A company that leases service robots to cafés, libraries and showrooms wants one that carries drinks and greets guests. It is child-sized and looks like a figure riding a scooter: hands on a handlebar, a drinks tray in front, a touch screen on the chest. It turns and nods its head and lifts either hand to wave.

Children will hold its hands and twist its head, so it must give way to them. Staff must be able to stop it at once with one button. After that it must stay upright and stay where it is, on a ramp too. The lessor's technicians repair it on site with hand tools, the wheels most often. It works indoors, where drinks get spilled.

The ordering app runs on the lessor's touch panel, 211 × 127 × 6 mm. The fleet's chargers give 14.6 V, 2 A through a 5.5 × 2.1 mm plug.

| Item | Target or limit |
|---|---|
| Volume | 2,000 a year |
| Works cost | €1,200 at most |
| Size, hands on the bar | 1,050 high, 500 wide, 600 mm long at most |
| Mass | 12 kg target, 16 kg limit (one person lifts it) |
| Tray | 1.5 kg; three 8 oz cups (base 53, rim 80, height 92 mm) |
| Hand | carries a 0.1 kg tag |
| Speed | 0.5 m/s |
| Floors | 10 mm sills, 1:12 ramps; must stop short of stairs |
| Movement | head 50° each way, nod 10° each way, hand raised through 80° |
| Force to hold back a moving hand or head | 15 N at most, at the fist or the head's widest part |
| Gap round the moving head | 6 mm at most |
| Running time | 4 h at 25 W average, 12.8 V nominal |

## Design

## What the café floor asks

The pieces add up to 13.7 kg, so with a full tray the drives move 15.2 kg. A 1:12 ramp pulls with 15.2 × 9.81 / 12 = 12.4 N. That is 0.47 N m at each of two 150 mm wheels. The other hard cases are the 10 mm sill, the stair edge and a child's hand on a moving arm.

## Upright when the power goes

A two-wheeled balancer would suit the scooter look, but the stop button would make it fall. I choose two driven wheels beside the feet and three castors hidden under a long deck, one in front and two behind.

Five wheels on a rigid base fail at the sill. With the front castor 10 mm up, the tyres would hang about 7 mm off the floor. So both wheel drives and the front castor sit on one 3 mm aluminium rocker, which tilts on two shoulder screws under the chassis. It swings 6.8° nose up and 8.4° nose down; a sill under the tyres takes about 8°. The pivot lies 27 mm below the axles, which shortens the lever by which thrust lifts the front castor.

The rear castors carry about 46 N (estimate). Pushing a 75 mm wheel over 10 mm takes 46 × 25.5 / 27.5 = 43 N. A 50 mm wheel would need 61 N, and the drives peak at 2 × 2.2 / 0.075 = 59 N. Hence 75 mm behind.

## Wheels that drive, hold and come off

Each wheel has a 37 mm brushed gearmotor, 60:1, rated at 1 N m and 65 rpm, which gives 0.51 m/s. A spring-applied brake of 0.02 N m on the motor holds 1.2 N m at the wheel, against the ramp's 0.47.

The motor turns an 8 mm axle through an Oldham coupling, so its gearbox carries torque only. Two flanged 608 bearings take the wheel. With 33 N at the tyre, the outer one sees about 53 N. A bent steel channel holds motor, bearings and pivot. One screw frees the wheel, which passes sideways through an arch with 2 mm to spare.

## Stopping short of a stair

Eight infrared sensors look down, ahead of and behind the wheels. The front pair leads the front castor's contact by 89 mm. With a friction of 0.4 and about 66 N on the tyres, braking is 0.4 × 66 / 15.2 = 1.7 m/s². The stop takes 75 mm, plus 10 mm for 20 ms of delay. Before they swivel, the rear castors have only 64 mm, so reversing is held to 0.2 m/s.

## A steel figure under thin shells

Shells that carry the load would save metal, but then no cover could come off without the robot sagging. I put a frame inside. Two 20 × 20 × 1.2 mm steel tubes rise through the legs from a 5 mm aluminium chassis to a 2 mm steel torso frame. A third tube carries the tray. The mass target puts aluminium in the chassis and the rocker.

## Hands that leave the bar, and let go

Hands fixed to the bar could not wave. The fists are hooks, open on the palm side, with at least 3 mm round the grip, and they lift off as the arm swings forward. Driven elbows would need two more gearmotors and drivers; the cost aim rules them out, so the elbow is fixed at 25°.

A laden arm needs about 1.1 N m (estimate). The motor gives 0.75 N m, and a 20:60 gear pair makes 2.2 of it, rated at 2. A child cannot push back a 393:1 train, and a current limit does not protect its teeth. So the gear drives the shaft through a spring-loaded ring with 24 low ramps, which slips at 2.7 to 3 N m. At the fist, 0.39 m out, the worst case is (3 + 1.1) / 0.39 = 10.5 N, with the arm driven downward. A die-cast aluminium spine carries the arm's shells.

## A ball in a collar

A head hinged at its base would move its centre 27 mm in a 15° nod and open a gap for fingers. A ball that nods about its own centre keeps the 3 to 5 mm to the collar constant.

A 25 mm gearmotor and a 22:58 gear pair turn the neck sleeve in two 25 mm bearings, rated at 0.5 N m. A self-locking worm gearmotor nods the head with 0.8 N m. Friction clutches slip at 0.75 and 1.25 N m, which is 7 and 12 N at 105 mm from their axes. Angle sensors beyond the clutches keep the angles known after a slip.

## Three cups before a button

The outer recesses are 79 mm across and the middle one 60. Centred, neighbouring 80 mm rims would overlap by 2 mm, so the outer cups stand a little outward, for which their recesses have room. The middle cup clears the chest button by 4 mm but stands in front of it, so the screen must offer the button's function too.

## One button, and the leads

The stop button drops a relay that feeds all six motors. Two more relays then short the wheel and shoulder motors, and the wheel brakes close. No software is needed for this. The lithium iron phosphate pack holds 12.8 × 10 = 128 Wh and suits the fleet's charger.

One cable runs up inside the left leg to the torso's board. The head's leads pass through the 16 mm neck sleeve, the tray's inside the post's cover. Leads to the chest and back hang in loops, so each shell can be unplugged while it stands off. The deck's openings for the tubes have 5 mm upstands against spills.

## What 2,000 a year allows

Closely fitting shells with bosses and lips call for injection-moulded ABS, 2.5 mm thick; thermoforming would need the bosses glued in. The shells of upper arm, forearm and fist are symmetrical, so one set of moulds serves both arms. Brackets are laser-cut and bent, with no press tools. Shafts and housings are turned. Motors, castors, bearings, screen and computer are bought.

## Building and mending

The chassis takes tubes, battery and board, then the deck, post shells and feet. The rocker follows from below, then the bottom cover and wheels. Torso frame, head, arms, tray and chest come last. The carrier slides 3 mm each way on the post, so the grips can be set under the fists. With wheels and bottom cover off, the rocker drops out by its two pivot screws.

## Check against the brief

- Volume: met by the processes chosen.
- Cost: not costed; a priced parts list must come before release. Fixed elbows, shared arm moulds, brushed motors and laser-cut sheet serve it.
- Size: met; 938 high, 415 wide, about 520 mm long over the fists.
- Mass: 12 kg target missed at 13.7 kg; 16 kg limit met. Less weight tips sooner; does the lessor accept this?
- Tray: 1.5 kg and three cups, met with the outer cups set outward; in an outer recess the load bends the post's steel tube with 5 of 235 MPa and pulls a carrier screw with 30 N at most.
- Hand: 0.1 kg met, 1.1 of 2 N m.
- Speed: met, 0.51 m/s; down a ramp only 0.3, for the stairs' sake, to which the lessor has yet to agree.
- Ramp: met, 0.47 of 1 N m; parked nose down, the pull of 12.4 N would tip the robot only with its centre of mass 12.4 / 12.4 = 1 m above the rocker's pivot, higher than its head.
- Sill: missed at a friction of 0.4, where the tyres slip at 26 of the 43 N. It needs the motors' peak torque, and softer tyres that grip with 43 / 66 = 0.65 but wear faster. They also brake with up to 43 N, and the 12.4 N m that lift the rear castors (see below) are reached if the centre of mass lies 12.4 / 43 = 0.29 m above the rocker's pivot; a full stop on them must be tested with the skids fitted.
- Stairs: to be tested on a level floor, where the sum leaves only 4 mm; a nose 40 mm longer (550 overall), with the front pair at its tip, leaves 44. Missed where a 1:12 ramp leads down to a stair, because the stop then takes about 150 mm; a tilt sensor must hold the robot to 0.3 m/s downhill, where it stops in 55 mm. After reversing, the front castor has only 39 mm until it swivels; the motion board must start ahead at no more than 0.2 m/s, which takes 26 mm even down a ramp.
- Movement: met; 60°, 15° and 90°.
- Holding force: to be tested. The sums give 12 N at worst, before the clutches' scatter and the head's own imbalance.
- Head gap: 5 mm at most as drawn, but missed at 7.2 where the neck's tolerances add their 2.2; the neck needs a setting that centres the head within 1 mm.
- Running time: 5.1 h by calculation; to be tested.
- Panel and charger: both fit.
- Stop, spills: to be tested.

Hazards remain open. With the power off, a raised arm sinks slowly onto its grip. A finger can be caught there, with up to 10.5 N when the arm is driven. The torso's board must lift an arm that stalls short of its grip. With the power off it can't, but then only the arm's weight presses, with 1.1 / 0.39 = 2.8 N, and a hand lifts it through the clutch with 10.5 N at most. Whether that is mild enough for a child's finger must be tested. The worst is a push from behind: 46 N × 0.27 m = 12.4 N m about the rocker's pivot lifts the rear castors, which is only 12.4 / 0.657 = 19 N at shoulder height. Skids under the nose must catch the lean yet clear sills and ramps; their height has to be worked out. This needs testing first, and perhaps ballast.

The model below lacks these changes. All of them, and a sill run, come before any release.

design.py (build123d, millimetres) builds the pieces and their assembly, and ends with product, the parts list, where each made piece names the folder of its shop programs. Its other words: bodies: what moves as one, the first standing still; joins: how the copies of a body hold; joints: a tree, each at 0 in the pose drawn; stops: copies that meet at the end of a range; couples: gears, screws, belts and cables; rolls: how it runs on the floor; springs: their two ends; cables: drawn only; order: each copy with the way it comes from, and how far; show: about six seconds of the product at work; along: threaded on before the wire is fixed; carries: the load of its use; yearly: how many are made in a year; spec: the ratings, loads, sizes and flows of such a product; drives: what moves each axis; tools: tool points with their payload. Part 1 of 5:

FILE: design.py
"""Scooter-riding service robot with a drinks tray: two driven wheels, a head that pans and nods, two shoulders."""

import math
import multiprocessing
from bisect import bisect
from functools import cache
from itertools import accumulate

from build123d import *


# Mouldings
WALL, RIB, DRAFT = 2.5, 1.5, 1.5
ROOT = WALL / 2  # radius of the inside corners between walls
SHUT_OFF = 3  # lean of the open ends of shells, where the halves of their moulds shut on each other
END_RISE = math.tan(math.radians(SHUT_OFF))
LIP, MID = 2, 1.45  # height of the lip that locates one half shell in the other, and its distance from the outside
BIG, SMALL = 3.5, 2.9  # tapping screws for shells and for boards
PILOT = {BIG: 2.8, SMALL: 2.3}
BOSS_FLOOR, RELIEF, RELIEF_DRAFT = 1.75, 2, 10  # the wall is thinned to 0.7 of itself under a boss and so far round it
LINE = (1.2, 0.7)  # width and depth of the seam lines in the shells
WELL, WELL_FLOOR, CLEAR = 8, 2.5, 3.9  # bore, floor and hole of a screw well
# Sheet, tube and boards
PLATE, LIGHT, BEND, PCB = 2, 1.5, 2, 1.6
TUBE, TUBE_WALL = 20, 1.2
SPIGOT, SPIGOT_HOLE, WELL_GAP = 7.6, 8.2, 0.5  # a shell's spigot passes a tube's rear wall, and its screw clamps the front wall
END_PLATE, END_HOLES, END_VENT = (44, 60, 4), (30, 46), 16
M3_CLEAR, M4_CLEAR, M5_CLEAR = 3.4, 4.5, 5.5
M3, M4, M5 = 3, 4, 5  # tapped holes
M3_PRESS, M4_PRESS, M5_PRESS = 4.2, 5.4, 6.4  # holes for pressed nuts and standoffs
CHAMFER = 0.4  # lead-in of bores and shafts
PUNCH_WAY, DRIVER_WAY = 10, 7  # holes by which the nut press and a screwdriver reach the far leg of a channel

# Axes
WHEEL_Y, WHEEL_R, WHEEL_X = -126, 75, 147
PIVOT_Y, PIVOT_Z = -160, 48  # the rocker with both wheels and the front castor tilts here, so low that their thrust doesn't rear it
# The motion board holds the wheels to these speeds by their encoders, in mm/s; no ranger looks astern
SPEED_AHEAD, SPEED_ASTERN = 510, 200
SHOULDER_Z, ARM_X, ARM_SWING, ELBOW_BEND = 705, 165, 36, 25
UPPER_ARM, FOREARM = 182, 215  # shoulder to elbow, elbow to grip
HEAD_Z, HEAD_R, HEAD_TURN = 833, 105, 5
PAN_RANGE, NOD_RANGE, SHOULDER_RANGE = 60, 15, 90

# Base
BASE_W, BASE_FRONT, BASE_REAR, BASE_CORNER = 330, -320, 190, 80
DECK_Z, BASE_SPLIT, BASE_FLOOR, DECK_EDGE, FLOOR_EDGE = 106, 76, 36, 19, 28
CHASSIS_TOP, CHASSIS_T = 99.5, 5
CHASSIS_Z = CHASSIS_TOP - CHASSIS_T
GUARD_R, GUARD_W, GUARD_EDGE = 92, 48, 19
ARCH_R = WHEEL_R + 2  # a wheel comes off through its guard's side, by its one screw
WELL_X, WELL_HALF = 128.5, 82  # the wheels' wells in the bottom cover
BASE_TIES = [(s * x, y) for x, y in ((75, -294), (142, -228), (140, 8), (128, 155)) for s in (1, -1)]
POST_Y = -240
REAR_CASTOR, FRONT_CASTOR_HOLE, REAR_CASTOR_HOLE = (92, 84), 116, 131
CASTOR_TRAIL, CASTOR_H, CASTOR_PLATE, CASTOR_HOLES = 25, 71, 60, (48, 48)  # apparatus castors
SMALL_CASTOR, LARGE_CASTOR = (25, 19, CASTOR_H), (37.5, 24, CHASSIS_Z)  # in front and behind: the wheel's radius and width, the height
BUMPER, BUMPER_Y = (12, 7), -265  # diameter and height of the rocker's stop
BATTERY, BATTERY_Y, BATTERY_Z = (172, 75, 52), -38, 38.5  # twelve 26650 cells in two staggered layers
BATTERY_PLUG = (-50, 26, 8)  # x, height and length of its XT30 socket
DOOR, DOOR_Y = (220, 98), -39  # opening
DOOR_SCREWS = [(s * 115, DOOR_Y + t * 36) for s in (1, -1) for t in (1, -1)]
# As (x, y, turn): ahead of the front castor, ahead of and behind each tyre, behind each rear castor
STEP_SENSORS = [(s * x, y, s * turn) for x, y, turn in ((48, -304, 90), (WHEEL_X, -246, 180), (WHEEL_X, -28, 0), (REAR_CASTOR[0], 173, 90)) for s in (1, -1)]
STEP_SEAT, BASE_PLUG_AT = 50.5, (0, 92)  # height of their boards; the in-line plug that gathers their leads
SWITCH_AT, JACK_AT, FUSE_AT = (34, 157), (-34, 157), (0, 157)
PLINTH, UPSTAND = (104, 25, 3), 5  # spilled drink runs round the plinth under these three, and round the deck's openings
PLINTH_Z = DECK_Z + PLINTH[2]
SONAR_CAN, BASE_SONAR, TRAY_SONAR = 16, 13, 16  # can, and half the distance between a pair

# Legs
LEG_X, UPRIGHT_Y, UPRIGHT_TOP = 74, -30, 624
FOOT_W, TOE_Y, HEEL_Y, TOE_H, ANKLE_H = 84, -174, 58, 22, 46
FOOT_BOSSES = (-85, 30)
LEG_TIES = (200, 345)  # heights of the screws through the uprights
HIP_TIE = (0, 432)
HIP_ROOT = 2  # radius between legs and hips
# Rows: height, half width, depth in front, depth behind, fullness
LEG = [(DECK_Z + ANKLE_H + 0.3, 32, 58, 30, 3), (175, 32, 59, 30, 2.8), (235, 36, 62, 37, 2.6), (272, 35, 63, 33, 2.6),
       (290, 37, 68, 31, 2.6), (312, 37, 66, 34, 2.6), (370, 38, 66, 44, 2.6), (412, 37, 63, 46, 2.6)]
HIPS = [(376, 92, 50, 44, 4), (379, 104, 62, 56, 4), (387, 114, 72, 65, 4), (402, 119, 78, 70, 4),
        (440, 119, 79, 71, 4), (458, 117, 79, 71, 4), (472, 116, 79, 71, 4)]

# Torso. Rows: height at the seam's plane, half width, depth in front and behind, fullness,
# rise per mm toward the front and toward the back, rise from the middle to the sides
TORSO = [(460, 122.5, 84, 76, 4, 0, 0, 0), (474, 124, 87, 80, 4.5, 0.02, 0.02, 20), (483, 125, 90, 83, 5.2, 0, 0, 38),
         (487, 125.3, 99, 84, 6, 0, 0, 41), (492, 125.6, 106, 85, 6.6, 0, 0, 41), (510, 126, 109, 87, 7, 0, 0, 37),
         (550, 125.5, 112, 92, 6.8, 0, 0, 20), (598, 125, 134, 98, 6, 0, 0, 0), (650, 126, 116, 104, 6.4, 0, 0, 0),
         (712, 126, 95, 109, 7, -0.02, 0.02, 0), (732, 126, 92, 110, 6.5, -0.1, 0.08, 0), (746, 124, 90, 109, 4.2, -0.2, 0.19, 0),
         (753, 118, 88.5, 107, 3, -0.22, 0.2, 0), (756, 105, 86.5, 104, 2.3, -0.21, 0.2, 0), (759, 97, 84.5, 101.5, 2, -0.19, 0.2, 0),
         (764, 92.5, 84, 100.5, 2, -0.14, 0.18, 0), (769, 91.5, 84, 100, 2, -0.09, 0.15, 0)]
# The collar stands 3 to 5 off the head all round: more than the 2.2 that the neck's pieces add up to, less than a child's finger
HOOD_FULLNESS = 2.18  # the least fullness behind the seam
CHEST_LINE = ((66, 503), (113, 524))  # the seam line under the chest's plate, from the pod outward
HOOD_Z = 740  # seam between back and hood
HOOD_SCREW, HOOD_LEDGE = (101, -62), 2.7
SCREEN, SCREEN_Z, SCREEN_OUT, SCREEN_TILT = (200, 108), 658, 97, 21  # opening seen from the front, its middle, lean
PANEL, GASKET, GASKET_T = (211, 127, 6), 1, 1.5  # the 9 inch touch panel; its foam as squeezed and as cut
CLAMP_X, CLAMP_BENDS, CLAMP_SCREWS = 74, (593, 718), (584, 727)
POD, POD_OUT, POD_DISH, BUTTON, BUTTON_Z, BEZEL = (65, 47), 117, (48, 32, 4), (31, 19), 516, (37, 24)
BUTTON_SEAT = POD_OUT - POD_DISH[2]
BUTTON_WALL, BUTTON_ROOT = 1.8, 0.6  # the radius at the root of its flange lies in the bezel's lead-in
KEY_X, KEY, KEY_Z = -110, (8, 19), (676, 653, 630)
MIC_X, MIC_Z, SHIELD_Z = 20, 727, 724
# Flats inside the keys and the shield for their touch sensors: place, lean and turn
KEY_SEATS, SHIELD_SEAT = [(KEY_X - 2, y, z, 16, turn) for y, z, turn in zip(KEY_Z, (90, 96.3, 102.8), (46, 52, 56))], (0, SHIELD_Z + 1, 88, 18, 0)
SPEAKER_AT, SPEAKER_HOLES, SPEAKER_SEAT, SPEAKER_DUCT = (56, 596), 21, -81.5, 43
STOP_Z, STOP_OUT = 654, 108
FRAME_OUT = 42  # front face of the torso frame
FRAME_TOP_TIES, FRAME_LOW_TIES, BACK_TIES = (47, 730), (100, 506), (24, 684)
SHELF_Z, SHELF_BACK = 696, 64  # the frame's shelf that carries the neck

# Head, about its centre: x across, y up, z forward
FACE_W, BROW, BROW_SIDE, SEAM = 76, 72.5, 53, 0.2
WINDOW = [(37.5, 68), (64, 81), (64, 110)]
EYE_AT, EYE, EYE_TILT = (36.5, 26), (18.5, 21.5), 8
CAMERA_UP, CAMERA_OUT, CAMERA_LEDS, CAMERA_HOLES, CAMERA_SEAT = 85, 68, 12.5, (10, 63), 58
CAMERA_POD, LENS_RING, LENS_HOLE, LED_HOLE = (27, 13, 6), (17, 0.8), 12, 6.9  # a diamond's half diagonals and corners; the holes leave 1 all round
FACE_MIC, FACE_MIC_SEAT, EAR = (69, 50), 46, (36, 0.8)
LAMP_HOLES, EYE_LAMP_OUT, EYE_LAMP_TURN, BUTTON_LAMP_OUT = 28, 73, 35, POD_OUT - 21
FACE_TIES = [(s * 56, -52, 46) for s in (1, -1)]  # with the place where well and boss meet
CROWN_TIES = [(s * x, y, z) for x, y, z in ((84, -14, 35), (58, 67, 29)) for s in (1, -1)]
CHIN_FLAT = 102  # a flat for the gate beside the neck's slot, inside the collar
BROW_RELIEF = (56, 63)  # here the dish round an upper boss runs out through the brow's edge
BRACKET_BOSSES, BRACKET_OUT = [(22, -30), (-22, -30), (0, 42)], 64

# Arms, along the limb: x across, y toward the shoulder, z toward the front. Rows: y, half width, depths, fullness
CAP = [(-78, 36, 36, 36, 2.15, 0, 0, 0, 0), (-48, 36.6, 39, 39, 2.25, 0, 0, 0, 0.6), (-18, 38.5, 48, 48, 2.5, 0, 0, 0, 2.5),
       (0, 39, 50, 50, 2.6, 0, 0, 0, 3), (20, 36.5, 46, 46, 2.6, 0, 0, 0, 1.5), (35, 31, 36, 36, 2.5, 0, 0, 0, -2),
       (45, 22, 23, 23, 2.3, 0, 0, 0, -6), (49.5, 11, 10, 10, 2.1, -0.05, -0.05, 0, -8)]
CAP_EDGE, CAP_SLANT, CAP_TIES = -56.5, 24, (20, -16)
UPPER = [(-26, 32.8, 32.8, 32.8, 2.1), (-70, 33, 33, 33, 2.1), (-140, 32.5, 32, 32, 2.2), (-150, 33, 32, 32, 2.3),
         (-160, 35, 33.5, 33.5, 3), (-182, 35.5, 33.5, 33.5, 4), (-196, 35, 29.5, 29.5, 4), (-206, 34, 21, 21, 4), (-211, 32, 11, 11, 4, END_RISE, END_RISE)]
UPPER_TIES, UPPER_RING, FORK_Y, FORK_W = (-58, -134), -72, -165, 24
FORE = [(21, 22.5, 19, 19, 6), (12, 23, 26, 26, 6), (0, 23, 29, 29, 6), (-16, 23, 27.5, 27.5, 5.5), (-26, 23, 26, 26, 5), (-31, 23.6, 29, 29, 3.5),
        (-37, 29, 30.5, 30.5, 2.4), (-48, 30.5, 30.5, 30.5, 2.1), (-100, 29, 29, 29, 2), (-146, 27, 27, 27, 2), (-156, 24.5, 24.5, 24.5, 2),
        (-161, 19, 19, 19, 2), (-167, 17.5, 17.5, 17.5, 2), (-177, 17.5, 17.5, 17.5, 2)]
FORE_TIES, FORE_RINGS = (-54, -120), (-71, -139)
FIST = [(-170, 21, 21, 21, 2), (-176, 23.5, 23, 25, 2.2), (-188, 29, 26, 34, 2.6), (-206, 32.5, 28, 39, 3), (-226, 32.5, 27, 39, 3.2),
        (-238, 29.5, 23, 34, 3.2), (-244, 24, 17, 27, 3), (-247, 15, 9, 17, 2.6)]
FIST_TIE, GRIP_DROP = -188, 18  # the grip lies this far behind the forearm's axis
SPINE_W, SPINE_T, SPINE_FLANGE, SPINE_FILLET, SHAFT_FLAT = 28, 3, 2.5, 0.8, 3
# The spine's H section. Rows: length from the shoulder along the limb, width, the flanges' height in front and behind
SPINE = [(-27, 22, 2.5, 2.5), (-8, SPINE_W, 13, 2.5), (10, SPINE_W, 14, 3), (100, SPINE_W, 8, 10), (150, 24, 3.5, 13), (UPPER_ARM, 22, 3, 14), (UPPER_ARM - FIST_TIE + 7, 19, 2.5, 2.5)]
DOWEL, SPINE_DOWELS = (4, 14), 9  # two ISO 2338 pins set the arm square on its shaft
DOWEL_SLOT = (4.4, DOWEL[0], 1.8)  # the spine takes one in a reamed hole, the other in this slot, which takes up their distance
SPINE_OUT = SHAFT_FLAT + SPINE_T / 2

# Frames of the limbs and of the head
UPRIGHT = Plane.XZ.location  # torso, legs and post are drawn with y up and z forward
LIMB = Pos(0, 0, SHOULDER_Z) * Rot(-ARM_SWING, 0, 0) * UPRIGHT * Pos(0, 0, SPINE_OUT)
ELBOW = Pos(0, -UPPER_ARM, 0) * Rot(-ELBOW_BEND, 0, 0)
PANNED = Rot(0, 0, HEAD_TURN)
HEAD = Pos(0, 0, HEAD_Z) * PANNED * UPRIGHT
_, GRIP_Y, GRIP_Z = (round(v, 1) for v in (LIMB * ELBOW * Pos(0, -FOREARM, -GRIP_DROP)).position)

# Tray, with z = 0 at its seam. Stations round one half: outer edge, edge of the floor, height of the rim
TRAY = [(0, -101, 0, -115, 13), (50, -104, 48, -117, 13), (95, -112, 92, -124, 13), (119, -123, 111, -132, 13), (128, -145, 118, -148, 13),
        (130.5, -196, 120, -196, 13), (131, -252, 119, -248, 14), (131, -286, 116, -265, 16), (129, -305, 111, -270, 17),
        (108, -311, 96, -273, 18), (58, -320, 53, -279, 22), (0, -326, 0, -282, 25)]
TRAY_FLOOR, CUP_DEPTH, CUPS = 4, 10, [(-77, -172, 39.5), (0, -161, 30), (77, -172, 39.5)]  # an 8 oz cup in the middle one is 4 clear of the button
CUP_DIMPLE = (25, 5, 0.5)  # in the two large recesses: ahead of the middle, diameter, depth
# The rim's section: per cent of its width, per cent of its height, and the level that the height starts from
RIM = [(0, 0, 0), (2, 27, 0), (6, 55, 0), (13, 77, 0), (26, 93, 1), (46, 100, 2), (66, 92, 3), (80, 72, TRAY_FLOOR), (89, 44, TRAY_FLOOR), (95, 19, TRAY_FLOOR), (100, 0, TRAY_FLOOR)]
TRAY_SONAR_Z, TRAY_SONAR_Y = 11.5, TRAY[-1][1]
CARRIER_DEPTH, SKIRT, SKIRT_ROOT, TRAY_MEET = 30, 20, 1, -8
CARRIER = [(0, 0), (7, 0.8), (15, 3.6), (23, 8.5), (CARRIER_DEPTH, 16)]  # down and inward from the seam
TRAY_TIES = [(s * x, y) for x, y in ((40, -124), (102, -236), (46, -303)) for s in (1, -1)]
TRAY_LEAD_Y, TRAY_PLUG_AT = -282, (58, -282)  # the hole for the post's lead, and its in-line plug
GRIP_D, GRIP_IN, GRIP_TIE, GRIP_OUT, GRIP_CAP = 20, 92, 105, 201, 42
GRIP_SEAT, GRIP_FLAT, PALM_PLAY = GRIP_D / 2 + 0.15, 7.4, 4  # the boss under a grip, the flat in its bore for the screw's head, the palm's room round it
GRIP_KEY = (2, 4)  # width and depth of the slot in its end, which meets a rib of the carrier when the holes line up
POST_TOP, POST_TIES = GRIP_Z - CARRIER_DEPTH, (170, 335)
# Rows as for the legs
POST = [(DECK_Z + 0.3, 54, 56, 48, 2, 0.01, 0.01), (110, 52.5, 54.5, 47, 2), (117, 43, 45, 39, 2), (126, 30, 32, 29, 2), (134, 24.5, 26, 24, 2.2),
        (148, 23.5, 26, 23, 2.3), (260, 25.5, 34, 24, 2.4), (POST_TOP - 6, 27.5, 49, 25, 2.4)]
POST_RIB = 7  # height of the rib down the front

# Drives, with x outward along the axle or shaft
MOTOR_X, WHEEL_MOTOR_X, LEG_OUT = 84, 77, 112  # inner faces of the drive brackets' legs
HOUSING_X, HOUSING_L, HOUSING_HOLES, HOUSING_PILOT = 110, 28, 19.5, 26
SHOULDER_HOLES, SHOULDER_PILOT, LEG_REACH = 23.5, 28, 31
COUPLING, COUPLING_X, COUPLING_SCREWS = (20, 23), 85, (4, 19)  # Oldham coupling: diameter and length, its inner face, its set screws
MOTOR_OFF, MOTOR_PCD, MOTOR_BOSS = 7, 31, 12.3  # 37 mm gearmotor: offset of its shaft, circle of its screws, hole for its boss
MODULE, ARM_TEETH, PAN_TEETH = 1, (20, 60), (22, 58)  # the pan's pinion makes less than one turn from stop to stop
CENTRES = MODULE * sum(ARM_TEETH) / 2
GEAR_X, RING_X, SPRING_X, SHAFT_END = 97, 88, 72, 64.5
ANGLE_HOLES, MAGNET = 15, (6, 2.5)
NECK_LOW, NECK_TOP, NECK_HOLES, NECK_SCREWS = 668, 790, 24, (8, 172, 270)
PAN_GEAR_Z, SLEEVE_STEP, SLEEVE_HOLES, PAN_SCREWS = 702, 706, 12, 8.5
YOKE_X, CHEEK_X, NOD_HOLES, HUB_HOLES = 22, 36.5, [(s * 9, up) for s in (1, -1) for up in (-9, 24)], 6
NOD_SPIGOT, LINING, SHIM = 18, 1, 0.5  # what the head's cheek slips on; the friction washers and spring seats of the nod's and the pan's clutch
# The clutches' springs: outside diameter, wire, active coils, free and fitted length. They press with 150, 200 and 77 N
ARM_SPRING, NOD_SPRING, PAN_SPRING = (13, 2, 4, 21, RING_X - SPRING_X), (25, 3, 3, 28, 20), (13, 1.5, 3, 17, 10)
SENSOR_SCREW, SENSOR_SEAT = 12, 9  # a reflex sensor's screw from its eye, and its board from the wall
SENSOR_RANGE = 65  # set on its trimmer: a step sensor keeps the floor in sight over a sill or a ramp's crest, and loses it at a stair
PANE_T = 1.5  # flange of the window over a cup sensor
CUP_SEAT = SENSOR_SEAT + WALL + PANE_T  # a cup sensor's board from the tray
FOOT_SCREWS = [(s * LEG_X, y) for s in (1, -1) for y in FOOT_BOSSES]
BRACKET_X, BRACKET_BOLTS, WHEEL_BOLTS = 99, (645, 712), [(88, 58), (103, 58)]  # screws of the drive brackets
CRADLE_X, LEG_CABLE_Y = 101, 13
MOTION_AT, MOTION_BOARD, MOTION_HOLES = (0, 58), (110, 88), (100, 76)
BOARDS_Z, JOINT_BOARD, JOINT_HOLES, COMPUTER_HOLES, STANDOFF = 585, (120, 84), (110, 74), (92, 64), 10
CONVERTER, CONVERTER_AT, CONVERTER_HOLES = (24, 50), (-70, 574), [(0, 21), (0, -21)]
FRAME_BOLTS, SPACER = (536, 612), (8, 1.2, TUBE - TUBE_WALL)  # heights; diameter, wall and length of the spacers in the uprights

# Plugs on the boards, in each board's own coordinates
MOTION_PLUGS = {"battery": (-22, 37), "charge": (20, 37), "trunk": (-31, -37), "left motor": (-49, -18), "right motor": (49, -18), "tray": (-4, -38), "bottom": (24, -38)}
JOINT_PLUGS = {"trunk": (-31, -35), "stop": (29, -35), "computer": (-4, -35), "button lamp": (16, -35), "left shoulder": (-42, 35), "right shoulder": (42, 35),
               "pan": (-14, 35), "nod": (14, 35), "left angle": (-54, 14), "right angle": (54, 14), "pan angle": (-54, -4), "nod angle": (54, -4), "eyes": (54, -20),
               "touch": (42, -35), "converter": (-10, -24)}
ANGLE_PLUG, LAMP_PLUG, VOLTS = (0, -5), 19, 12.8


# Sculpted skins

def eased(rows, step):
    """Rows at even steps, on curves that pass through the given ones and never overshoot them."""
    gaps = [math.hypot(b[0] - a[0], max(abs(v - u) for u, v in zip(a[1:4], b[1:4]))) for a, b in zip(rows, rows[1:])]
    rates = [[(v - u) / h for u, v in zip(a, b)] for a, b, h in zip(rows, rows[1:], gaps)]
    slopes = [rates[0], *([2 * p * q / (p + q) if p * q > 0 else 0 for p, q in zip(a, b)] for a, b in zip(rates, rates[1:])), rates[-1]]
    count, out = round(sum(gaps) / step), []
    for i in range(count + 1):
        s, k = i * sum(gaps) / count, 0
        while k < len(gaps) - 1 and s > gaps[k]:
            s, k = s - gaps[k], k + 1
        t, h = s / gaps[k], gaps[k]
        out.append([(1 + 2 * t) * (1 - t) ** 2 * a + t * (1 - t) ** 2 * h * p + t * t * (3 - 2 * t) * b + t * t * (t - 1) * h * q
                    for a, b, p, q in zip(rows[k], rows[k + 1], slopes[k], slopes[k + 1])])
    return out


def arch(row, side, count):
    """Points across one half of a section, from seam to seam."""
    y, half, front, back, power, rise_front, rise_back, vee, middle, rib = row
    depth, rise = (front, rise_front) if side > 0 else (back, rise_back)
    lean, fine = math.tan(math.radians(DRAFT)) * depth, []
    for k in range(401):
        c, s = math.cos(k * math.pi / 400), math.sin(k * math.pi / 400) if k < 400 else 0
        across, out = math.copysign(abs(c) ** (2 / power), c), s ** (2 / power)
        x = (half - lean * out) * across
        z = depth * out + (rib * math.exp(-(x / (0.26 * depth)) ** 4) if side > 0 else 0)
        fine.append((middle + x, y + rise * z + vee * (across * across + 0.01) ** 0.75, side * z))
    run = [0, *accumulate(math.dist(a, b) for a, b in zip(fine, fine[1:]))]
    points = [Vector(fine[0])]
    for k in range(1, count):
        i = bisect(run, s := run[-1] * k / count) - 1
        points.append(Vector(fine[i]) + (Vector(fine[i + 1]) - Vector(fine[i])) * ((s - run[i]) / (run[i + 1] - run[i])))
    return [*points, Vector(fine[-1])]


def moved_in(rings, inset, sense, closed):
    """The rings of a skin, moved inward along its normals."""
    out, n = [], len(rings[0])
    for i, ring in enumerate(rings):
        before, after, moved = rings[max(i - 1, 0)], rings[min(i + 1, len(rings) - 1)], []
        for j, point in enumerate(ring):
            along = ring[(j + 1) % n] - ring[j - 1] if closed else Vector(0, 0, ring[1].Z * (1 - j)) if j in (0, n - 1) else ring[j + 1] - ring[j - 1]
            moved.append(point + along.cross(after[j] - before[j]).normalized() * (sense * inset))
        out.append(moved)
    return out


def flatten(rings, end, shifts):
    """Shifts the first (0) or last (-1) ring into its end's plane; the rings next to it follow part of the way."""
    for k, share in enumerate((1, 0.7, 0.42, 0.2, 0.06)):
        i = -1 - k if end else k
        rings[i] = [point + shift * share for point, shift in zip(rings[i], shifts)]


def skin_through(rings):
    return Face.make_surface_from_array_of_points(rings, tol=0.05, min_deg=3, max_deg=3)


@cache
def half_form(rows, side, inset=0, shut=(False, False), step=2.5, count=32):
    """The half of a sculpted body in front of (side 1) or behind (-1) its seam at z = 0, lofted along y; with inset, the room inside it."""
    rows = sorted([*row, *[0] * (10 - len(row))] for row in rows)
    for k, way in ((0, 1), (-1, -1)):  # draft on both ends
        rows[k][5:7] = [rise or way * (0.03 if shut[k] else END_RISE) for rise in rows[k][5:7]]
    rows = eased(rows, step)
    rings = moved_in([arch(row, side, count) for row in rows], inset, side, False)
    for k, way in ((0, 1), (-1, -1)):
        level, rise = rows[k][0] + way * inset * shut[k], rows[k][5 if side > 0 else 6]
        flatten(rings, k, [Vector(0, level + rise * abs(p.Z) - p.Y, 0) for p in rings[k]])
    skin = skin_through(rings)
    *ends, rim_a, rim_b = sorted(skin.edges(), key=lambda e: -abs((e @ 0.5).Z))
    chords = [Edge.make_line(e @ 0, e @ 1) for e in ends]
    flats = [Face(Wire(edges)) for edges in (*zip(ends, chords), (rim_a, rim_b, *chords))]
    return Solid(Shell([skin, *flats])).fix()


def seam_face(solid):
    """The flat side of a half body."""
    return Sketch([f for f in solid.faces().filter_by(GeomType.PLANE) if abs(f.center().Z) < 1e-3 and abs(f.normal_at().Z) > 0.999])


def seam_rebate(form, side):
    """The room for the other half's lip."""
    return Part([Solid.extrude(face, (0, 0, side * (LIP + 0.2))) for face in seam_face(form(side, MID - 0.25)).faces()])


def half_shell(form, side, lip=0):
    """A half body, hollowed to the wall. lip: 1 gives it the lip along its seam, -1 the rebate that takes it."""
    with BuildPart() as shell:
        add(form(side, 0))
        add(form(side, WALL), mode=Mode.SUBTRACT)
        if lip > 0:
            extrude((seam_face(form(side, MID)) - seam_face(form(side, WALL))).faces(), LIP, dir=(0, 0, -side))
        if lip < 0:
            add(seam_rebate(form, side), mode=Mode.SUBTRACT)
    return shell.part


def dish(rings, inset, flip):
    """A body lofted through closed rings from its seam at z = 0 to its flat floor; with inset, the room inside it."""
    seam, floor = rings[0][0].Z, rings[-1][0].Z - flip * inset
    rings = moved_in(rings, inset, flip, True)
    for k, level in ((0, seam), (-1, floor)):
        flatten(rings, k, [Vector(0, 0, level - p.Z) for p in rings[k]])
    skin = skin_through([[*ring, ring[0]] for ring in rings])
    return Solid(Shell([skin, *(Face(Wire(e)) for e in skin.edges() if abs((e @ 0).Z - (e @ 1).Z) < 1e-3)])).fix()


# Features of mouldings, all along z

def peg(x, y, z0, z1, d, draft=0.0):
    """A round peg of diameter d at z0, which grows by its draft toward z1."""
    length, at = abs(z1 - z0), Plane((x, y, z0), z_dir=(0, 0, z1 - z0))
    return Solid.make_cone(d / 2, d / 2 + length * math.tan(math.radians(draft)), length, at) if draft else Solid.make_cylinder(d / 2, length, at)


def rod(a, b, d):
    """A cylinder from point a to point b."""
    way = Vector(b) - Vector(a)
    return Solid.make_cylinder(d / 2, way.length, Plane(a, z_dir=way))


def block(x0, x1, y0, y1, z0, z1):
    (x0, x1), (y0, y1), (z0, z1) = sorted((x0, x1)), sorted((y0, y1)), sorted((z0, z1))
    return Solid.make_box(x1 - x0, y1 - y0, z1 - z0, Plane((x0, y0, z0)))


def pad(x, y, z0, z1, w, h, r=0.0, draft=DRAFT):
    """A rectangle with round corners at z0, which grows by its draft toward z1."""
    with BuildPart() as part:
        with BuildSketch(Plane((x, y, z0))):
            RectangleRounded(w, h, r) if r else Rectangle(w, h)
        extrude(amount=z1 - z0, taper=-draft)
    return part.part.solid()


def oval(x, y, z0, z1, a, b, draft=DRAFT):
    """An ellipse at z0, which grows by its draft toward z1."""
    more = abs(z1 - z0) * math.tan(math.radians(draft))
    return Solid.make_loft([Wire(Edge.make_ellipse(a + g, b + g, Plane((x, y, z)))) for z, g in ((z0, 0), (z1, more))], ruled=True)


def boss(x, y, tip, root, screw=BIG, lead=0):
    """A screw boss from its tip to beyond the wall, cored through. A long one starts with a wider lead, which steps its core pin."""
    start = tip + math.copysign(lead, root - tip)
    post = peg(x, y, tip, root, 2 * screw - 0.4 - 2 * lead * math.tan(math.radians(0.55)), 0.55) - peg(x, y, start, root, PILOT[screw], -0.55)
    return post - peg(x, y, start, tip, screw + 0.15, 0.55) if lead else post


def reliefs(room, places, screw=BIG):
    """Dishes inside a skin that shows, round the roots of its bosses, down to room. The root is then no thicker than the plain wall, and draws no sink mark."""
    dishes, reach = [], 12
    for x, y in places:
        root = max(hit.Z for hit, _ in room.find_intersection_points(Axis((x, y, 0), (0, 0, 1))))
        d = 2 * (screw + RELIEF - reach * math.tan(math.radians(RELIEF_DRAFT)))
        dishes.append(peg(x, y, root + reach, max(root - 2 * reach, 1), d, RELIEF_DRAFT))
    return within(room, dishes)


def well(x, y, tip, root):
    """The tube in which a screw's head sinks; well_bore() hollows it."""
    return peg(x, y, tip, root, WELL + 3.6, 0.6) - peg(x, y, tip, tip + math.copysign(WELL_FLOOR + 1, root - tip), CLEAR)


def well_bore(x, y, tip, root):
    return peg(x, y, tip + math.copysign(WELL_FLOOR, root - tip), root, WELL, 0.6)


def spigot(x, y, middle):
    """Runs from a well through the rear wall of the tube at z = middle, onto its front wall."""
    return peg(x, y, middle - TUBE / 2 - WELL_GAP - 1, middle + TUBE / 2 - TUBE_WALL, SPIGOT, -0.55)


def spigot_bore(x, y, middle):
    return peg(x, y, middle - TUBE / 2 - WELL_GAP - WELL_FLOOR - 0.5, middle + TUBE / 2, CLEAR + 0.05, 0.55)


def collar(x, y, tip, root, bore):
    """A thin tube from its tip to beyond the wall."""
    return peg(x, y, tip, root, bore + 2 * RIB - 0.1, 0.6) - peg(x, y, tip, root, bore, -0.55)


def within(form, features):
    """Bosses, wells and ribs, cut off in the middle of the wall that they stand on."""
    return [solid for feature in features for solid in (feature & form).solids()]


def groove(form, side, y):
    """A fine line round a half body."""
    return pad(0, y, -side, side * 60, 120, LINE[0], 0, 0.6) - form(side, LINE[1])


def creases(builder):
    """The edges at which the last feature meets a half body, but for those in its seam."""
    return [e for e in builder.edges(Select.NEW) if abs((e @ 0.5).Z) > 1]


def both(x, y):
    return [(x, y), (-x, y)]


def corners(x, y, pitch):
    return [(x + s * pitch[0] / 2, y + t * pitch[1] / 2) for s in (1, -1) for t in (1, -1)]


# Sheet metal, turned pieces and gears

MIDDLE = [(0, 0)]


def strip(plane, points, thick, near, far):
    """A bent strip whose middle line runs through points in plane, from near to far along the plane's normal."""
    points, sides = [Vector(p) for p in points], []
    ways = [(b - a).normalized() for a, b in zip(points, points[1:])]
    lefts = [Vector(-way.Y, way.X) for way in ways]
    radius = max(BEND, thick) + thick / 2
    for off in (thick / 2, -thick / 2):
        edges, last = [], points[0] + lefts[0] * off
        for corner, a, b, left_a, left_b in zip(points[1:], ways, ways[1:], lefts, lefts[1:]):
            back = radius * math.tan(math.radians(a.get_angle(b)) / 2)
            start, end = corner - a * back + left_a * off, corner + b * back + left_b * off
            edges += [Edge.make_line(last, start), Edge.make_tangent_arc(start, a, end)]
            last = end
        sides.append([*edges, Edge.make_line(last, points[-1] + lefts[-1] * off)])
    caps = [Edge.make_line(sides[0][k] @ at, sides[1][k] @ at) for k, at in ((0, 0), (-1, 1))]
    return Solid.extrude(plane.offset(near) * Face(Wire([*sides[0], *sides[1], *caps])), plane.z_dir * (far - near))


def prism(plane, points, near, far, r=0.0, draft=0.0):
    """A polygon with round corners in plane, from near to far along its normal, growing by its draft."""
    with BuildPart() as part:
        with BuildSketch(plane.offset(near)) as outline:
            Polygon(*points, align=None)
            if r:
                fillet(outline.vertices(), r)
        extrude(amount=abs(far - near), dir=plane.z_dir * math.copysign(1, far - near), taper=-draft)
    return part.part.solid()


def mirrored(points):
    """A half outline, listed upward on the +x side, with its mirror image."""
    return [*points, *((-x, y) for x, y in reversed(points) if x)]


def circles(*patterns):
    """Draws holes into the sketch that is open; each pattern is (diameter, places)."""
    for d, places in patterns:
        with Locations(places):
            Circle(d / 2)


def windows(rectangles, r):
    """Draws windows into the sketch that is open; each is (x, y, width, height)."""
    for x, y, w, h in rectangles:
        with Locations((x, y)):
            RectangleRounded(w, h, r)


def holes(plane, places, d, near, far):
    return [rod(plane.from_local_coords((*p, near)), plane.from_local_coords((*p, far)), d) for p in places]


def turned(profile):
    """A solid of revolution about z, from (radius, z) corners."""
    return Solid.revolve(Face(Wire.make_polygon([(r, 0, z) for r, z in profile])), 360, Axis.Z)


def on_circle(radius, angles):
    return [(radius * math.cos(math.radians(a)), radius * math.sin(math.radians(a))) for a in angles]


def gear_outline(teeth, backlash):
    """Involute teeth of 20 degrees, the first on +x."""
    pitch = MODULE * teeth / 2
    base, tip, root = pitch * math.cos(math.radians(20)), pitch + MODULE, pitch - 1.25 * MODULE
    involute = lambda r: math.sqrt(max((r / base) ** 2 - 1, 0)) - math.acos(min(base / r, 1))
    half = lambda r: (math.pi * MODULE / 2 - backlash) / (2 * pitch) + involute(pitch) - involute(r)
    low = max(base, root + 0.45)
    flank = [(root, half(low) + 0.25 / root), (low, half(low)), ((low + tip) / 2, half((low + tip) / 2)), (tip, half(tip))]
    edges = []
    for k in range(teeth):
        up, down = ([Vector(r * math.cos(a), r * math.sin(a)) for r, w in flank for a in [2 * math.pi * k / teeth + way * w]] for way in (-1, 1))
        edges += [Edge.make_line(*up[:2]), Edge.make_three_point_arc(*up[1:]), Edge.make_line(up[3], down[3]), Edge.make_three_point_arc(*down[:0:-1]),
                  Edge.make_line(down[1], down[0]), Edge.make_line(down[0], up[0].rotate(Axis.Z, 360 / teeth))]
    return Face(Wire(edges))


# Arms: x across, y toward the shoulder, z forward, the seam and the spine at z = 0

def cap_form(side, inset):
    return half_form(tuple(CAP), side, inset, (False, True))


def upper_arm_form(side, inset):
    return half_form(tuple(UPPER), side, inset, (True, False))


def forearm_form(side, inset):
    return half_form(tuple(FORE), side, inset, (False, False), 1.5)


def fist_form(side, inset):
    return half_form(tuple(FIST), side, inset, (True, False))


def spine_ties(side, places, reach, lead=0):
    """Bosses in the front half and wells in the back half, which clamp the spine between them."""
    return [boss(0, y, SPINE_T / 2, reach, BIG, lead) if side > 0 else well(0, y, -SPINE_T / 2, -reach) for y in places]


def spine_shell(form, side, places):
    """A half shell of the arm; the front one is relieved for its bosses."""
    shell = half_shell(form, side, side)
    return shell - reliefs(form(side, BOSS_FLOOR), [(0, y) for y in places]) if side > 0 else shell


def spine_bores(side, places, reach):
    return [well_bore(0, y, -SPINE_T / 2, -reach) for y in places if side < 0]


def cap_openings(side):
    """The slanted lower edge, and the screw wells."""
    edge = Pos(0, CAP_EDGE) * Rot(0, 0, CAP_SLANT) * Rot(-side * SHUT_OFF, 0, 0) * block(-70, 70, -60, 0, -side * 10, side * 70)
    return [edge, *spine_bores(side, CAP_TIES, 56)]


def cap_notch():
    """Room for the bearing housing, toward the torso."""
    return rod((-42, 0, 0), (-22, 0, 0), 40)


def shoulder_cap(side):
    with BuildPart() as cap:
        add(spine_shell(cap_form, side, CAP_TIES))
        add(within(cap_form(side, MID), spine_ties(side, CAP_TIES, 56, 22)))
        add([*cap_openings(side), cap_notch()], mode=Mode.SUBTRACT)
    return cap.part


@cache
def make_left_cap_front():
    return shoulder_cap(1)


@cache
def make_left_cap_back():
    return shoulder_cap(-1)


def make_right_cap_front():
    return mirror(make_left_cap_front(), Plane.YZ)


def make_right_cap_back():
    return mirror(make_left_cap_back(), Plane.YZ)


def upper_arm_openings(side):
    """The fork that takes the forearm's knuckle, and the screw wells."""
    return [pad(0, FORK_Y - 40, -side * 4, side * 40, 2 * FORK_W, 80, 2, 1), *spine_bores(side, UPPER_TIES, 40)]


def upper_arm(side):
    with BuildPart() as arm:
        add(spine_shell(upper_arm_form, side, UPPER_TIES))
        add(within(upper_arm_form(side, MID), spine_ties(side, UPPER_TIES, 40, 4)))
        add(upper_arm_openings(side), mode=Mode.SUBTRACT)
        add(groove(upper_arm_form, side, UPPER_RING), mode=Mode.SUBTRACT)
    return arm.part


def make_upper_arm_front():
    return upper_arm(1)


def make_upper_arm_back():
    return upper_arm(-1)


def forearm(side):
    with BuildPart() as arm:
        add(spine_shell(forearm_form, side, FORE_TIES))
        add(within(forearm_form(side, MID), spine_ties(side, FORE_TIES, 36)))
        add([*spine_bores(side, FORE_TIES, 36), *(groove(forearm_form, side, y) for y in FORE_RINGS)], mode=Mode.SUBTRACT)
    return arm.part


def make_forearm_front():
    return forearm(1)


def make_forearm_back():
    return forearm(-1)


def palm_hollow(more=0.0):
    # The hand is a hook: this hollow lifts off the grip as the arm swings forward
    r, flare = GRIP_D / 2 + PALM_PLAY + more, math.radians(14)
    y, z = r * math.cos(flare), r * math.sin(flare)
    with BuildPart() as hollow:
        with BuildSketch(Plane((0, -FOREARM, -GRIP_DROP), x_dir=(0, 1, 0), z_dir=(1, 0, 0))):
            with BuildLine():
                ThreePointArc((y, z), (0, r), (-y, z))
                Polyline((-y, z), (-y - 30 * math.tan(flare), z - 30), (y + 30 * math.tan(flare), z - 30), (y, z))
            make_face()
        extrude(amount=40, both=True)
    return hollow.part


def make_fist_back():
    with BuildPart() as fist:
        add(spine_shell(fist_form, 1, [FIST_TIE]))
        add(within(fist_form(1, MID), spine_ties(1, [FIST_TIE], 42)))
    return fist.part


def palm_room():
    """The room inside the palm, rounded where the hollow's wall meets the skin."""
    with BuildPart() as room:
        add(fist_form(-1, WALL))
        add(palm_hollow(WALL), mode=Mode.SUBTRACT)
        fillet(room.edges(Select.NEW), ROOT)
    return room.part


def make_fist_palm():
    with BuildPart() as fist:
        add(fist_form(-1, 0))
        add(palm_room(), mode=Mode.SUBTRACT)
        add(seam_rebate(fist_form, -1), mode=Mode.SUBTRACT)
        add(within(fist_form(-1, MID), spine_ties(-1, [FIST_TIE], 42)))
        add([palm_hollow(), *spine_bores(-1, [FIST_TIE], 42)], mode=Mode.SUBTRACT)
    return fist.part


def spine_point(length, lift=0.0):
    """(y, z) of the spine's web at a length from the shoulder, lift in front of its middle."""
    bend, beyond = math.radians(ELBOW_BEND), max(length - UPPER_ARM, 0)
    mitre = lift * math.tan(bend / 2) if length == UPPER_ARM else 0
    return beyond - length - beyond * math.cos(bend) + mitre, beyond * math.sin(bend) + (lift / math.cos(bend) if beyond else lift)


def spine_outside():
    sections, lean = [], math.tan(math.radians(DRAFT))
    for length, width, front, back in SPINE:
        y, z = spine_point(length)
        sections.append(Wire.make_polygon([(x, y, z + up) for x, up in mirrored([(width / 2 - lean * abs(up), up) for up in (-back, 0, front)])]))
    return Solid.make_loft(sections, ruled=True)


def spine_trough(side):
    """The room between the flanges on one side of the web."""
    sections, high = [], 20
    for length, width, *_ in SPINE:
        (y, z), half = spine_point(length, side * SPINE_T / 2), width / 2 - SPINE_FLANGE
        outline = Wire.make_polygon([(x, side * up) for x, up in mirrored([(half, 0), (half + high * math.tan(math.radians(2 * DRAFT)), high)])])
        sections.append(Pos(0, y, z) * UPRIGHT * outline.fillet_2d(SPINE_FILLET, outline.vertices()))
    return Solid.make_loft(sections, ruled=True)


def spine_casting():
    # Carries all the arm's shells, and fixes the elbow's angle. Its flanges stand on edge to the swing
    with BuildPart() as spine:
        add(spine_outside())
        add([spine_trough(1), spine_trough(-1)], mode=Mode.SUBTRACT)
        add(pad(0, 0, -SPINE_T / 2, -8, SPINE_W + 4, 14, 0, 10), mode=Mode.SUBTRACT)  # seat on the shaft's flat
    return spine.part


def make_arm_spine():
    with BuildPart() as spine:
        add(spine_casting())
        Hole(M5_CLEAR / 2, SPINE_T)
        with Locations((SPINE_DOWELS, 0)):
            Hole(DOWEL[0] / 2, SPINE_T)
        with BuildSketch(), Locations((-SPINE_DOWELS, 0)):
            RectangleRounded(*DOWEL_SLOT)
        extrude(amount=SPINE_T, both=True, mode=Mode.SUBTRACT)
        with Locations([(0, y) for y in (*CAP_TIES, *UPPER_TIES)]):
            Hole(CLEAR / 2, SPINE_T)
        with Locations([ELBOW * Pos(0, y) for y in (*FORE_TIES, FIST_TIE)]):
            Hole(CLEAR / 2, SPINE_T)
    return spine.part


# Head, about its centre: x across, y up, z forward, the seam at z = 0

def ball_form(side, inset):
    """Half of the head's ball."""
    return Solid.make_sphere(HEAD_R - inset, Plane((0, 0, 0), x_dir=(0, -1, 0), z_dir=(0, 0, side)), angle1=0)


def face_outline(more):
    """The face plate seen from the front, as a drafted prism."""
    with BuildPart() as outline:
        with BuildSketch(Plane.XY.offset(-4)):
            with BuildLine():
                w, rise = FACE_W + 0.7 + more, 0.8 + more
                ThreePointArc((w, BROW_SIDE + rise), (0, BROW + rise), (-w, BROW_SIDE + rise))
                Polyline((-w, BROW_SIDE + rise), (-w, -HEAD_R - 15), (w, -HEAD_R - 15), (w, BROW_SIDE + rise))
            make_face()
        extrude(amount=HEAD_R + 12, taper=0.7)
    return outline.part.solid()


def window_outline(more):
    """The forehead window seen from the front, as a drafted prism; the brow bounds it below."""
    (x0, y0), (x1, y1), (_, y2) = WINDOW
    return prism(Plane.XY, mirrored([(2 * x0 - x1 + more, 2 * y0 - y1 - more), (x1 + more, y1 - more), (x1 + more, y2 + 10)]), -4, 90, draft=0.7)


def neck_slot(side):
    # Room for the neck while the head nods
    return prism(Plane.XZ, mirrored([(22, -side * 20), (18.5, side * 47)])[::side], 70, HEAD_R + 12, 14)


def nose_form(inset):
    """A low ridge that ends in a round tip."""
    tip, bridge, r, slope = Vector(0, -21, 87), Vector(0, 26, 94), 20 - inset, math.radians(14)
    length = (bridge - tip).length
    with BuildPart() as nose:
        with BuildSketch(Plane(tip, x_dir=bridge - tip, z_dir=(bridge - tip).cross(Vector(1, 0, 0)))):
            with BuildLine():
                shoulder = (r * math.sin(slope), r * math.cos(slope))
                RadiusArc((-r, 0), shoulder, r)
                Polyline(shoulder, (length - inset, shoulder[1] - (length - inset - shoulder[0]) * math.tan(slope)), (length - inset, 0), (-r, 0))
            make_face()
        revolve(axis=Axis(tip, bridge - tip))
    return nose.part.solid()


def eye_place(s):
    """On the ball's normal through an eye, from the head's centre, with the eye's long axis as y."""
    x, y = s * EYE_AT[0], EYE_AT[1]
    normal = Vector(x, y, math.sqrt(HEAD_R ** 2 - x * x - y * y))
    return Plane((0, 0, 0), x_dir=Vector(0, 1, 0).cross(normal), z_dir=normal).location * Rot(0, 0, -s * EYE_TILT)


def eye_lamp_place(s):
    return Pos(s * EYE_AT[0], EYE_AT[1], EYE_LAMP_OUT - PCB) * Rot(0, 0, s * EYE_LAMP_TURN)


def face_openings(more=0.0):
    """The eyes' sockets, which fall away below, and two microphone holes."""
    rims = [Wire(Edge.make_ellipse(a + more, b + more, Plane((0, y, z)))) for a, b, y, z in ((EYE[0] - 1.7, EYE[1] - 2.6, 1.2, 98.5), (EYE[0] + 7.2, EYE[1] + 11, -5, 105.5))]
    return [*(eye_place(s) * Solid.make_loft(rims, ruled=True) for s in (1, -1)), *(peg(x, y, 53, 66, 2 + 2 * more, 2) for x, y in both(*FACE_MIC))]


def eye_lamp_screws():
    return [tuple((eye_lamp_place(s) * Pos(0, t * LAMP_HOLES)).position)[:2] for s in (1, -1) for t in (1, -1)]


def face_reliefs(floor=BOSS_FLOOR, more=0.0):
    room = ball_form(1, floor)
    return [*reliefs(room, [*(tie[:2] for tie in FACE_TIES), *BRACKET_BOSSES], BIG + more), *reliefs(room, eye_lamp_screws() + both(*CAMERA_HOLES), SMALL + more)]


def make_face_plate():
    with BuildPart() as face:
        add(half_shell(ball_form, 1, 1))
        add(face_reliefs(), mode=Mode.SUBTRACT)
        add(face_outline(0), mode=Mode.INTERSECT)
        add(nose_form(0) - ball_form(1, MID))
        add(nose_form(WALL), mode=Mode.SUBTRACT)
        add(within(ball_form(1, MID), [
            *(boss(x, y, meet, meet + 32) for x, y, meet in FACE_TIES),
            *(boss(x, y, BRACKET_OUT, 101, BIG, 8) for x, y in BRACKET_BOSSES),
            *(boss(x, y, EYE_LAMP_OUT, 95, SMALL) for x, y in eye_lamp_screws()),
            *(collar(x, y, FACE_MIC_SEAT, 68, 6.1) for x, y in both(*FACE_MIC)),
            *(boss(x, y, CAMERA_SEAT, 88, SMALL) for x, y in both(*CAMERA_HOLES))]))
        add([*face_openings(), neck_slot(1)], mode=Mode.SUBTRACT)
        add(Pos(0, -CHIN_FLAT) * Rot(-0.7, 0, 0) * block(-40, 40, -10, 0, -5, 30), mode=Mode.SUBTRACT)
    return face.part


def camera_room():
    # Its floor cuts squarely through the ledge under the window
    return prism(Plane.XZ, mirrored([(22, 26), (26, 90)]), -56, -HEAD_R - 5, 4)


def side_seams(side):
    """The face plate's edges run on over the head as fine lines."""
    return [pad(s * (FACE_W + 0.6), 0, -side, side * 90, 0.6, 190, 0, 0.6) - ball_form(side, 0.5) for s in (1, -1)]


def ears(side):
    """A low disc at each end of the nod axis."""
    d, proud = EAR
    return (ball_form(side, -proud) - ball_form(side, 0.7)) & rod((-HEAD_R - 5, 0, 0), (HEAD_R + 5, 0, 0), d)

def make_head_front():
    """The horseshoe round the face plate, with a ledge under the window."""
    with BuildPart() as head:
        add(half_shell(ball_form, 1, 1))
        add(ears(1))
        add((ball_form(1, 1.8) - ball_form(1, 4.4)) & window_outline(2))
        add(window_outline(0) - ball_form(1, 2.1), mode=Mode.SUBTRACT)
        add(pad(0, 95, 0, -4, 2 * WINDOW[1][0] + 4, 40), mode=Mode.SUBTRACT)  # no lip under the window
        add([face_outline(SEAM), camera_room()], mode=Mode.SUBTRACT)
        add([seam & block(-90, 90, BROW_SIDE, 90, 0, 90) for seam in side_seams(1)], mode=Mode.SUBTRACT)
        add(reliefs(ball_form(1, BOSS_FLOOR), [tie[:2] for tie in CROWN_TIES] + both(*BROW_RELIEF)), mode=Mode.SUBTRACT)
        add(within(ball_form(1, MID), [boss(x, y, meet, meet + 32) for x, y, meet in CROWN_TIES]))
    return head.part


def head_back_openings():
    return [well_bore(x, y, meet, -85) for x, y, meet in FACE_TIES + CROWN_TIES]


def make_head_back():
    with BuildPart() as head:
        add(half_shell(ball_form, -1, -1))
        add(ears(-1))
        add(within(Solid.make_sphere(HEAD_R - MID), [well(x, y, meet, -85) for x, y, meet in FACE_TIES + CROWN_TIES]))
        add([*head_back_openings(), neck_slot(-1)], mode=Mode.SUBTRACT)
    return head.part


def window_form(inset):
    """The ball with the camera's diamond-shaped pod."""
    a, b, r = CAMERA_POD
    shrink = 1 - inset * math.hypot(a, b) / (a * b)
    diamond = mirrored([(0, -b * shrink), (a * shrink, 0), (0, b * shrink)])
    return ball_form(1, inset) + prism(Plane((0, CAMERA_UP, 0)), diamond, CAMERA_OUT - inset, 16, r - inset, 4)


def window_openings():
    return [peg(0, CAMERA_UP, 64, 72, LENS_HOLE, 1), *(peg(x, y, 64, 72, LED_HOLE, 1) for x, y in both(CAMERA_LEDS, CAMERA_UP))]


def make_forehead_window():
    with BuildPart() as pane:
        add(window_form(0))
        add(peg(0, CAMERA_UP, CAMERA_OUT + LENS_RING[1], CAMERA_OUT, LENS_RING[0] - 1, 30))
        add(window_form(2), mode=Mode.SUBTRACT)
        add(window_outline(-0.15), mode=Mode.INTERSECT)
        add([face_outline(SEAM), *window_openings()], mode=Mode.SUBTRACT)
    return pane.part


LENS_SEAT = 97.8  # back of an eye lens, from the head's centre


def lens_form(inset):
    """The eye's dome: an ellipse turned about its long axis."""
    r, apex = 26 - inset, HEAD_R + 3 - LENS_SEAT - inset
    with BuildPart() as dome:
        with BuildSketch(Plane((0, 0, apex - r))):
            Ellipse(r, 26 * EYE[1] / EYE[0] - inset)
            split(bisect_by=Plane.YZ)
        revolve(axis=Axis((0, 0, apex - r), (0, 1, 0)))
        split(bisect_by=Plane.XY)
    return dome.part.solid()


def make_eye_lens():
    with BuildPart() as lens:
        add(oval(0, 0, 6, 0, EYE[0] + 3.6, EYE[1] + 3.6, 2) & Pos(0, 0, -LENS_SEAT) * ball_form(1, WALL + 0.05))
        add(lens_form(0))
        add(lens_form(1.6), mode=Mode.SUBTRACT)
    return lens.part


BRACKET_WEB, CHEEK, NOD_BUSH = [(29, -37), (29, 16), (8, 49)], (28, 22), 10  # half outline; width, and reach behind the axis


def make_head_bracket():
    # Holds the face plate on the nod axis
    x, z, (width, reach) = CHEEK_X + PLATE / 2, BRACKET_OUT - PLATE / 2, CHEEK
    with BuildPart() as bracket:
        add(strip(Plane.XZ, [(-x, -reach), (-x, z), (x, z), (x, -reach)], PLATE, -width / 2, width / 2))
        with BuildSketch(Plane.XY.offset(BRACKET_OUT)) as web:
            Polygon(*mirrored(BRACKET_WEB), align=None)
            fillet(web.vertices(), 3)
        extrude(amount=-PLATE)
        with Locations([(u, v, z) for u, v in BRACKET_BOSSES]):
            Hole(CLEAR / 2, PLATE)
        with BuildSketch(Plane.YZ.offset(CHEEK_X)):  # the clutch's side
            Circle(NOD_SPIGOT / 2 + 0.1)
        extrude(amount=PLATE, mode=Mode.SUBTRACT)
        with BuildSketch(Plane.YZ.offset(-CHEEK_X)):  # the side of the bush and the angle board
            circles((NOD_BUSH, MIDDLE), (M3_PRESS, [(0, ANGLE_HOLES), (0, -ANGLE_HOLES)]))
        extrude(amount=-PLATE, mode=Mode.SUBTRACT)
    return bracket.part


# Torso and legs: x across, y up from the floor, z forward, the seam at z = 0

SCREEN_PLANE = Plane(Pos(0, SCREEN_Z, SCREEN_OUT) * Rot(-SCREEN_TILT, 0, 0))
HOOD_PLANE = Plane(Pos(0, HOOD_Z, 0) * Rot(-90 - SHUT_OFF, 0, 0))


def torso_form(side, inset):
    rows = TORSO if side > 0 else [(*row[:4], max(row[4], HOOD_FULLNESS), *row[5:]) for row in TORSO]
    return half_form(tuple(rows), side, inset, (False, False), 3, 56)


def behind_panel(y):
    """z of the touch panel's back at the height y."""
    tilt = math.radians(SCREEN_TILT)
    return SCREEN_OUT - (GASKET + PANEL[2]) / math.cos(tilt) - (y - SCREEN_Z) * math.tan(tilt)


def ovals(rims):
    """A body through ellipses about the button's axis, each as (half width, half height, z)."""
    return Solid.make_loft([Wire(Edge.make_ellipse(a, b, Plane((0, BUTTON_Z, z)))) for a, b, z in rims], ruled=True)


def pod_form(inset):
    """The raised oval, with the dish in which the button lies."""
    a, b = (half - inset for half in POD)
    u, v, depth = POD_DISH
    floor = (BEZEL[0] + 1, BEZEL[1] + 1, BUTTON_SEAT - inset)
    hollow = ovals([floor, (2 * u - floor[0], 2 * v - floor[1], POD_OUT + depth - inset)])
    return ovals([(a + 3, b + 3, 78), (a, b, POD_OUT - 3 - inset / 2), (a - 3, b - 3, POD_OUT - inset)]) - hollow


def touch_seat(x, y, z, lean, turn):
    return Pos(x, y, z) * Rot(-lean, 0, 0) * Rot(0, -turn, 0)


def touch_flat(seat, w, h):
    """A flat inside the chest's wall, on which touch sensors are stuck."""
    x, y, z, *_ = seat
    return pad(x, y, z - 22, z + 30, w, h).split(Plane(touch_seat(*seat)))


def screen_opening(more=0.0):
    return pad(0, SCREEN_Z, 60, 145, SCREEN[0] - 1.3 + 2 * more, SCREEN[1] - 1.3 + 2 * more, 1.5 + more, 1)


def shoulder_notches():
    return [rod((s * 112, SHOULDER_Z, 0), (s * 134, SHOULDER_Z, 0), 33) for s in (1, -1)]


def button_opening():
    return oval(0, BUTTON_Z, BUTTON_SEAT - 9, BUTTON_SEAT + 1, BEZEL[0] - 3, BEZEL[1] - 3)


def chest_holes():
    return [peg(0, MIC_Z + 8, 78, 100, 1.4, 1), *(peg(x, y, 82, 100, 2.2, 1) for x, y in both(MIC_X, MIC_Z))]


def chest_lines():
    """The seam lines under the chest's plate. The skin is steep here, so their lower flank leans 45 degrees and leaves no feather edge."""
    start, end = (Vector(point) for point in CHEST_LINE)
    way, sections = (end - start).normalized(), []
    for k in range(7):
        under = Axis(start + (end - start) * k / 6, (0, 0, 1))
        floor = max((hit for hit, _ in torso_form(1, LINE[1]).find_intersection_points(under)), key=lambda hit: hit.Z)
        across = Plane(floor, x_dir=(-way.Y, way.X, 0), z_dir=way + Vector(0, 0, END_RISE * (3 - k) / 3))
        sections.append(across * Wire.make_polygon([(0.75, -3.4), (0.95, 8), (-3, 8), (-3, 0.35)]))
    line = Solid.make_loft(sections)
    return [line, line.mirror(Plane.YZ)]


def pod_room():
    with BuildPart() as room:
        add(pod_form(WALL))
        fillet([e for e in room.edges().filter_by(GeomType.ELLIPSE) if (e @ 0).Z > BUTTON_SEAT - WALL and (e @ 0).X > POD_DISH[0] + WALL], ROOT)
    return room.part


def make_torso_front():
    rim = split(screen_opening(WALL), SCREEN_PLANE)
    marks = [*(pad(KEY_X, y, 70, 135, KEY[0] - 1, KEY[1] - 1, 1.5, 1) for y in KEY_Z),
             prism(Plane((0, SHIELD_Z, 0)), mirrored([(0, -8), (6, -2), (6, 6)]), 80, 100, 2, 1), *chest_lines()]
    ties = both(*FRAME_TOP_TIES) + both(*FRAME_LOW_TIES)
    with BuildPart() as torso:
        add(half_shell(torso_form, 1, 1))
        add(block(-130, 130, HOOD_Z - 1, 790, -5, 0), mode=Mode.SUBTRACT)  # no lip along the hood
        add(pod_form(0) - torso_form(1, MID))
        add(pod_room(), mode=Mode.SUBTRACT)
        add(within(torso_form(1, MID), [rim]))
        fillet(torso.edges(Select.NEW), ROOT)
        add(reliefs(torso_form(1, BOSS_FLOOR), ties + [p for up in CLAMP_SCREWS for p in both(CLAMP_X, up)]), mode=Mode.SUBTRACT)
        add(within(torso_form(1, MID), [
            *(touch_flat(seat, 7, 16) for seat in KEY_SEATS), touch_flat(SHIELD_SEAT, 16, 10),
            *(boss(x, y, FRAME_OUT, 100, BIG, 20) for x, y in ties),
            *(boss(x, y, behind_panel(bend), behind_panel(bend) + 28) for bend, up in zip(CLAMP_BENDS, CLAMP_SCREWS) for x, y in both(CLAMP_X, up)),
            *(collar(x, y, 80, 100, 6.1) for x, y in both(MIC_X, MIC_Z))]))
        add(within(pod_form(MID), [boss(0, BUTTON_Z + t * LAMP_HOLES, BUTTON_LAMP_OUT, POD_OUT, SMALL) for t in (1, -1)]))
        add([screen_opening(), button_opening(), *chest_holes(), *shoulder_notches()], mode=Mode.SUBTRACT)
        add([mark - torso_form(1, LINE[1]) for mark in marks], mode=Mode.SUBTRACT)
    return torso.part


def above_hood_seam(gap=0.0):
    return HOOD_PLANE.location * block(-170, 170, -60, 170, gap, 90)


def stop_seat(inset):
    return peg(0, STOP_Z, inset - STOP_OUT, -92, 40 - 2 * inset, 20)


def grilles():
    # The speakers' slots
    return [pad(x, y + 6 * k, -88, -106, length, 2.4, 1.1, 1) for x, y in both(*SPEAKER_AT) for k, length in zip(range(-2, 3), (26, 36, 40, 36, 26))]


def torso_back_openings():
    # The hood's seam, the stop button's hole and the screw wells
    return [above_hood_seam(), peg(0, STOP_Z, WALL - STOP_OUT, -112, 16.4, 1),
            *(well_bore(x, y, -SHELF_BACK, -112) for x, y in both(*BACK_TIES)),
            *(well_bore(x, y, FRAME_OUT - PLATE, -95) for x, y in both(*FRAME_LOW_TIES))]


def speaker_screws():
    return [(x + t * SPEAKER_HOLES, y + t * SPEAKER_HOLES) for x, y in both(*SPEAKER_AT) for t in (1, -1)]


def hood_screws():
    """The two screws under the hood, in the plane of its seam."""
    return both(HOOD_SCREW[0], -HOOD_SCREW[1])


def make_torso_back():
    x, z = HOOD_SCREW
    ledges = [pad(s * x, HOOD_Z + (z + 7) * END_RISE, z + 7, -110, 14, 2 * HOOD_LEDGE, 0, SHUT_OFF) - pad(s * x, HOOD_Z, z - 2.2, z + 8, CLEAR, 20, 0, 1) for s in (1, -1)]
    with BuildPart() as torso:
        add(half_shell(torso_form, -1, -1))
        add(stop_seat(0) - torso_form(-1, MID))
        add(stop_seat(WALL), mode=Mode.SUBTRACT)
        add(within(torso_form(-1, MID), [
            *ledges,
            *(boss(x, y, SPEAKER_SEAT, -105, SMALL) for x, y in speaker_screws()),
            *(collar(x, y, SPEAKER_SEAT, -105, SPEAKER_DUCT) for x, y in both(*SPEAKER_AT)),  # closes the way from a cone's front to its back
            *(well(x, y, -SHELF_BACK, -112) for x, y in both(*BACK_TIES))]))
        add(within(torso_form(-1, MID) + block(-115, 115, 490, 520, 0, 50), [well(x, y, FRAME_OUT - PLATE, -95) for x, y in both(*FRAME_LOW_TIES)]))
        add([*torso_back_openings(), *grilles(), *shoulder_notches()], mode=Mode.SUBTRACT)
    return torso.part
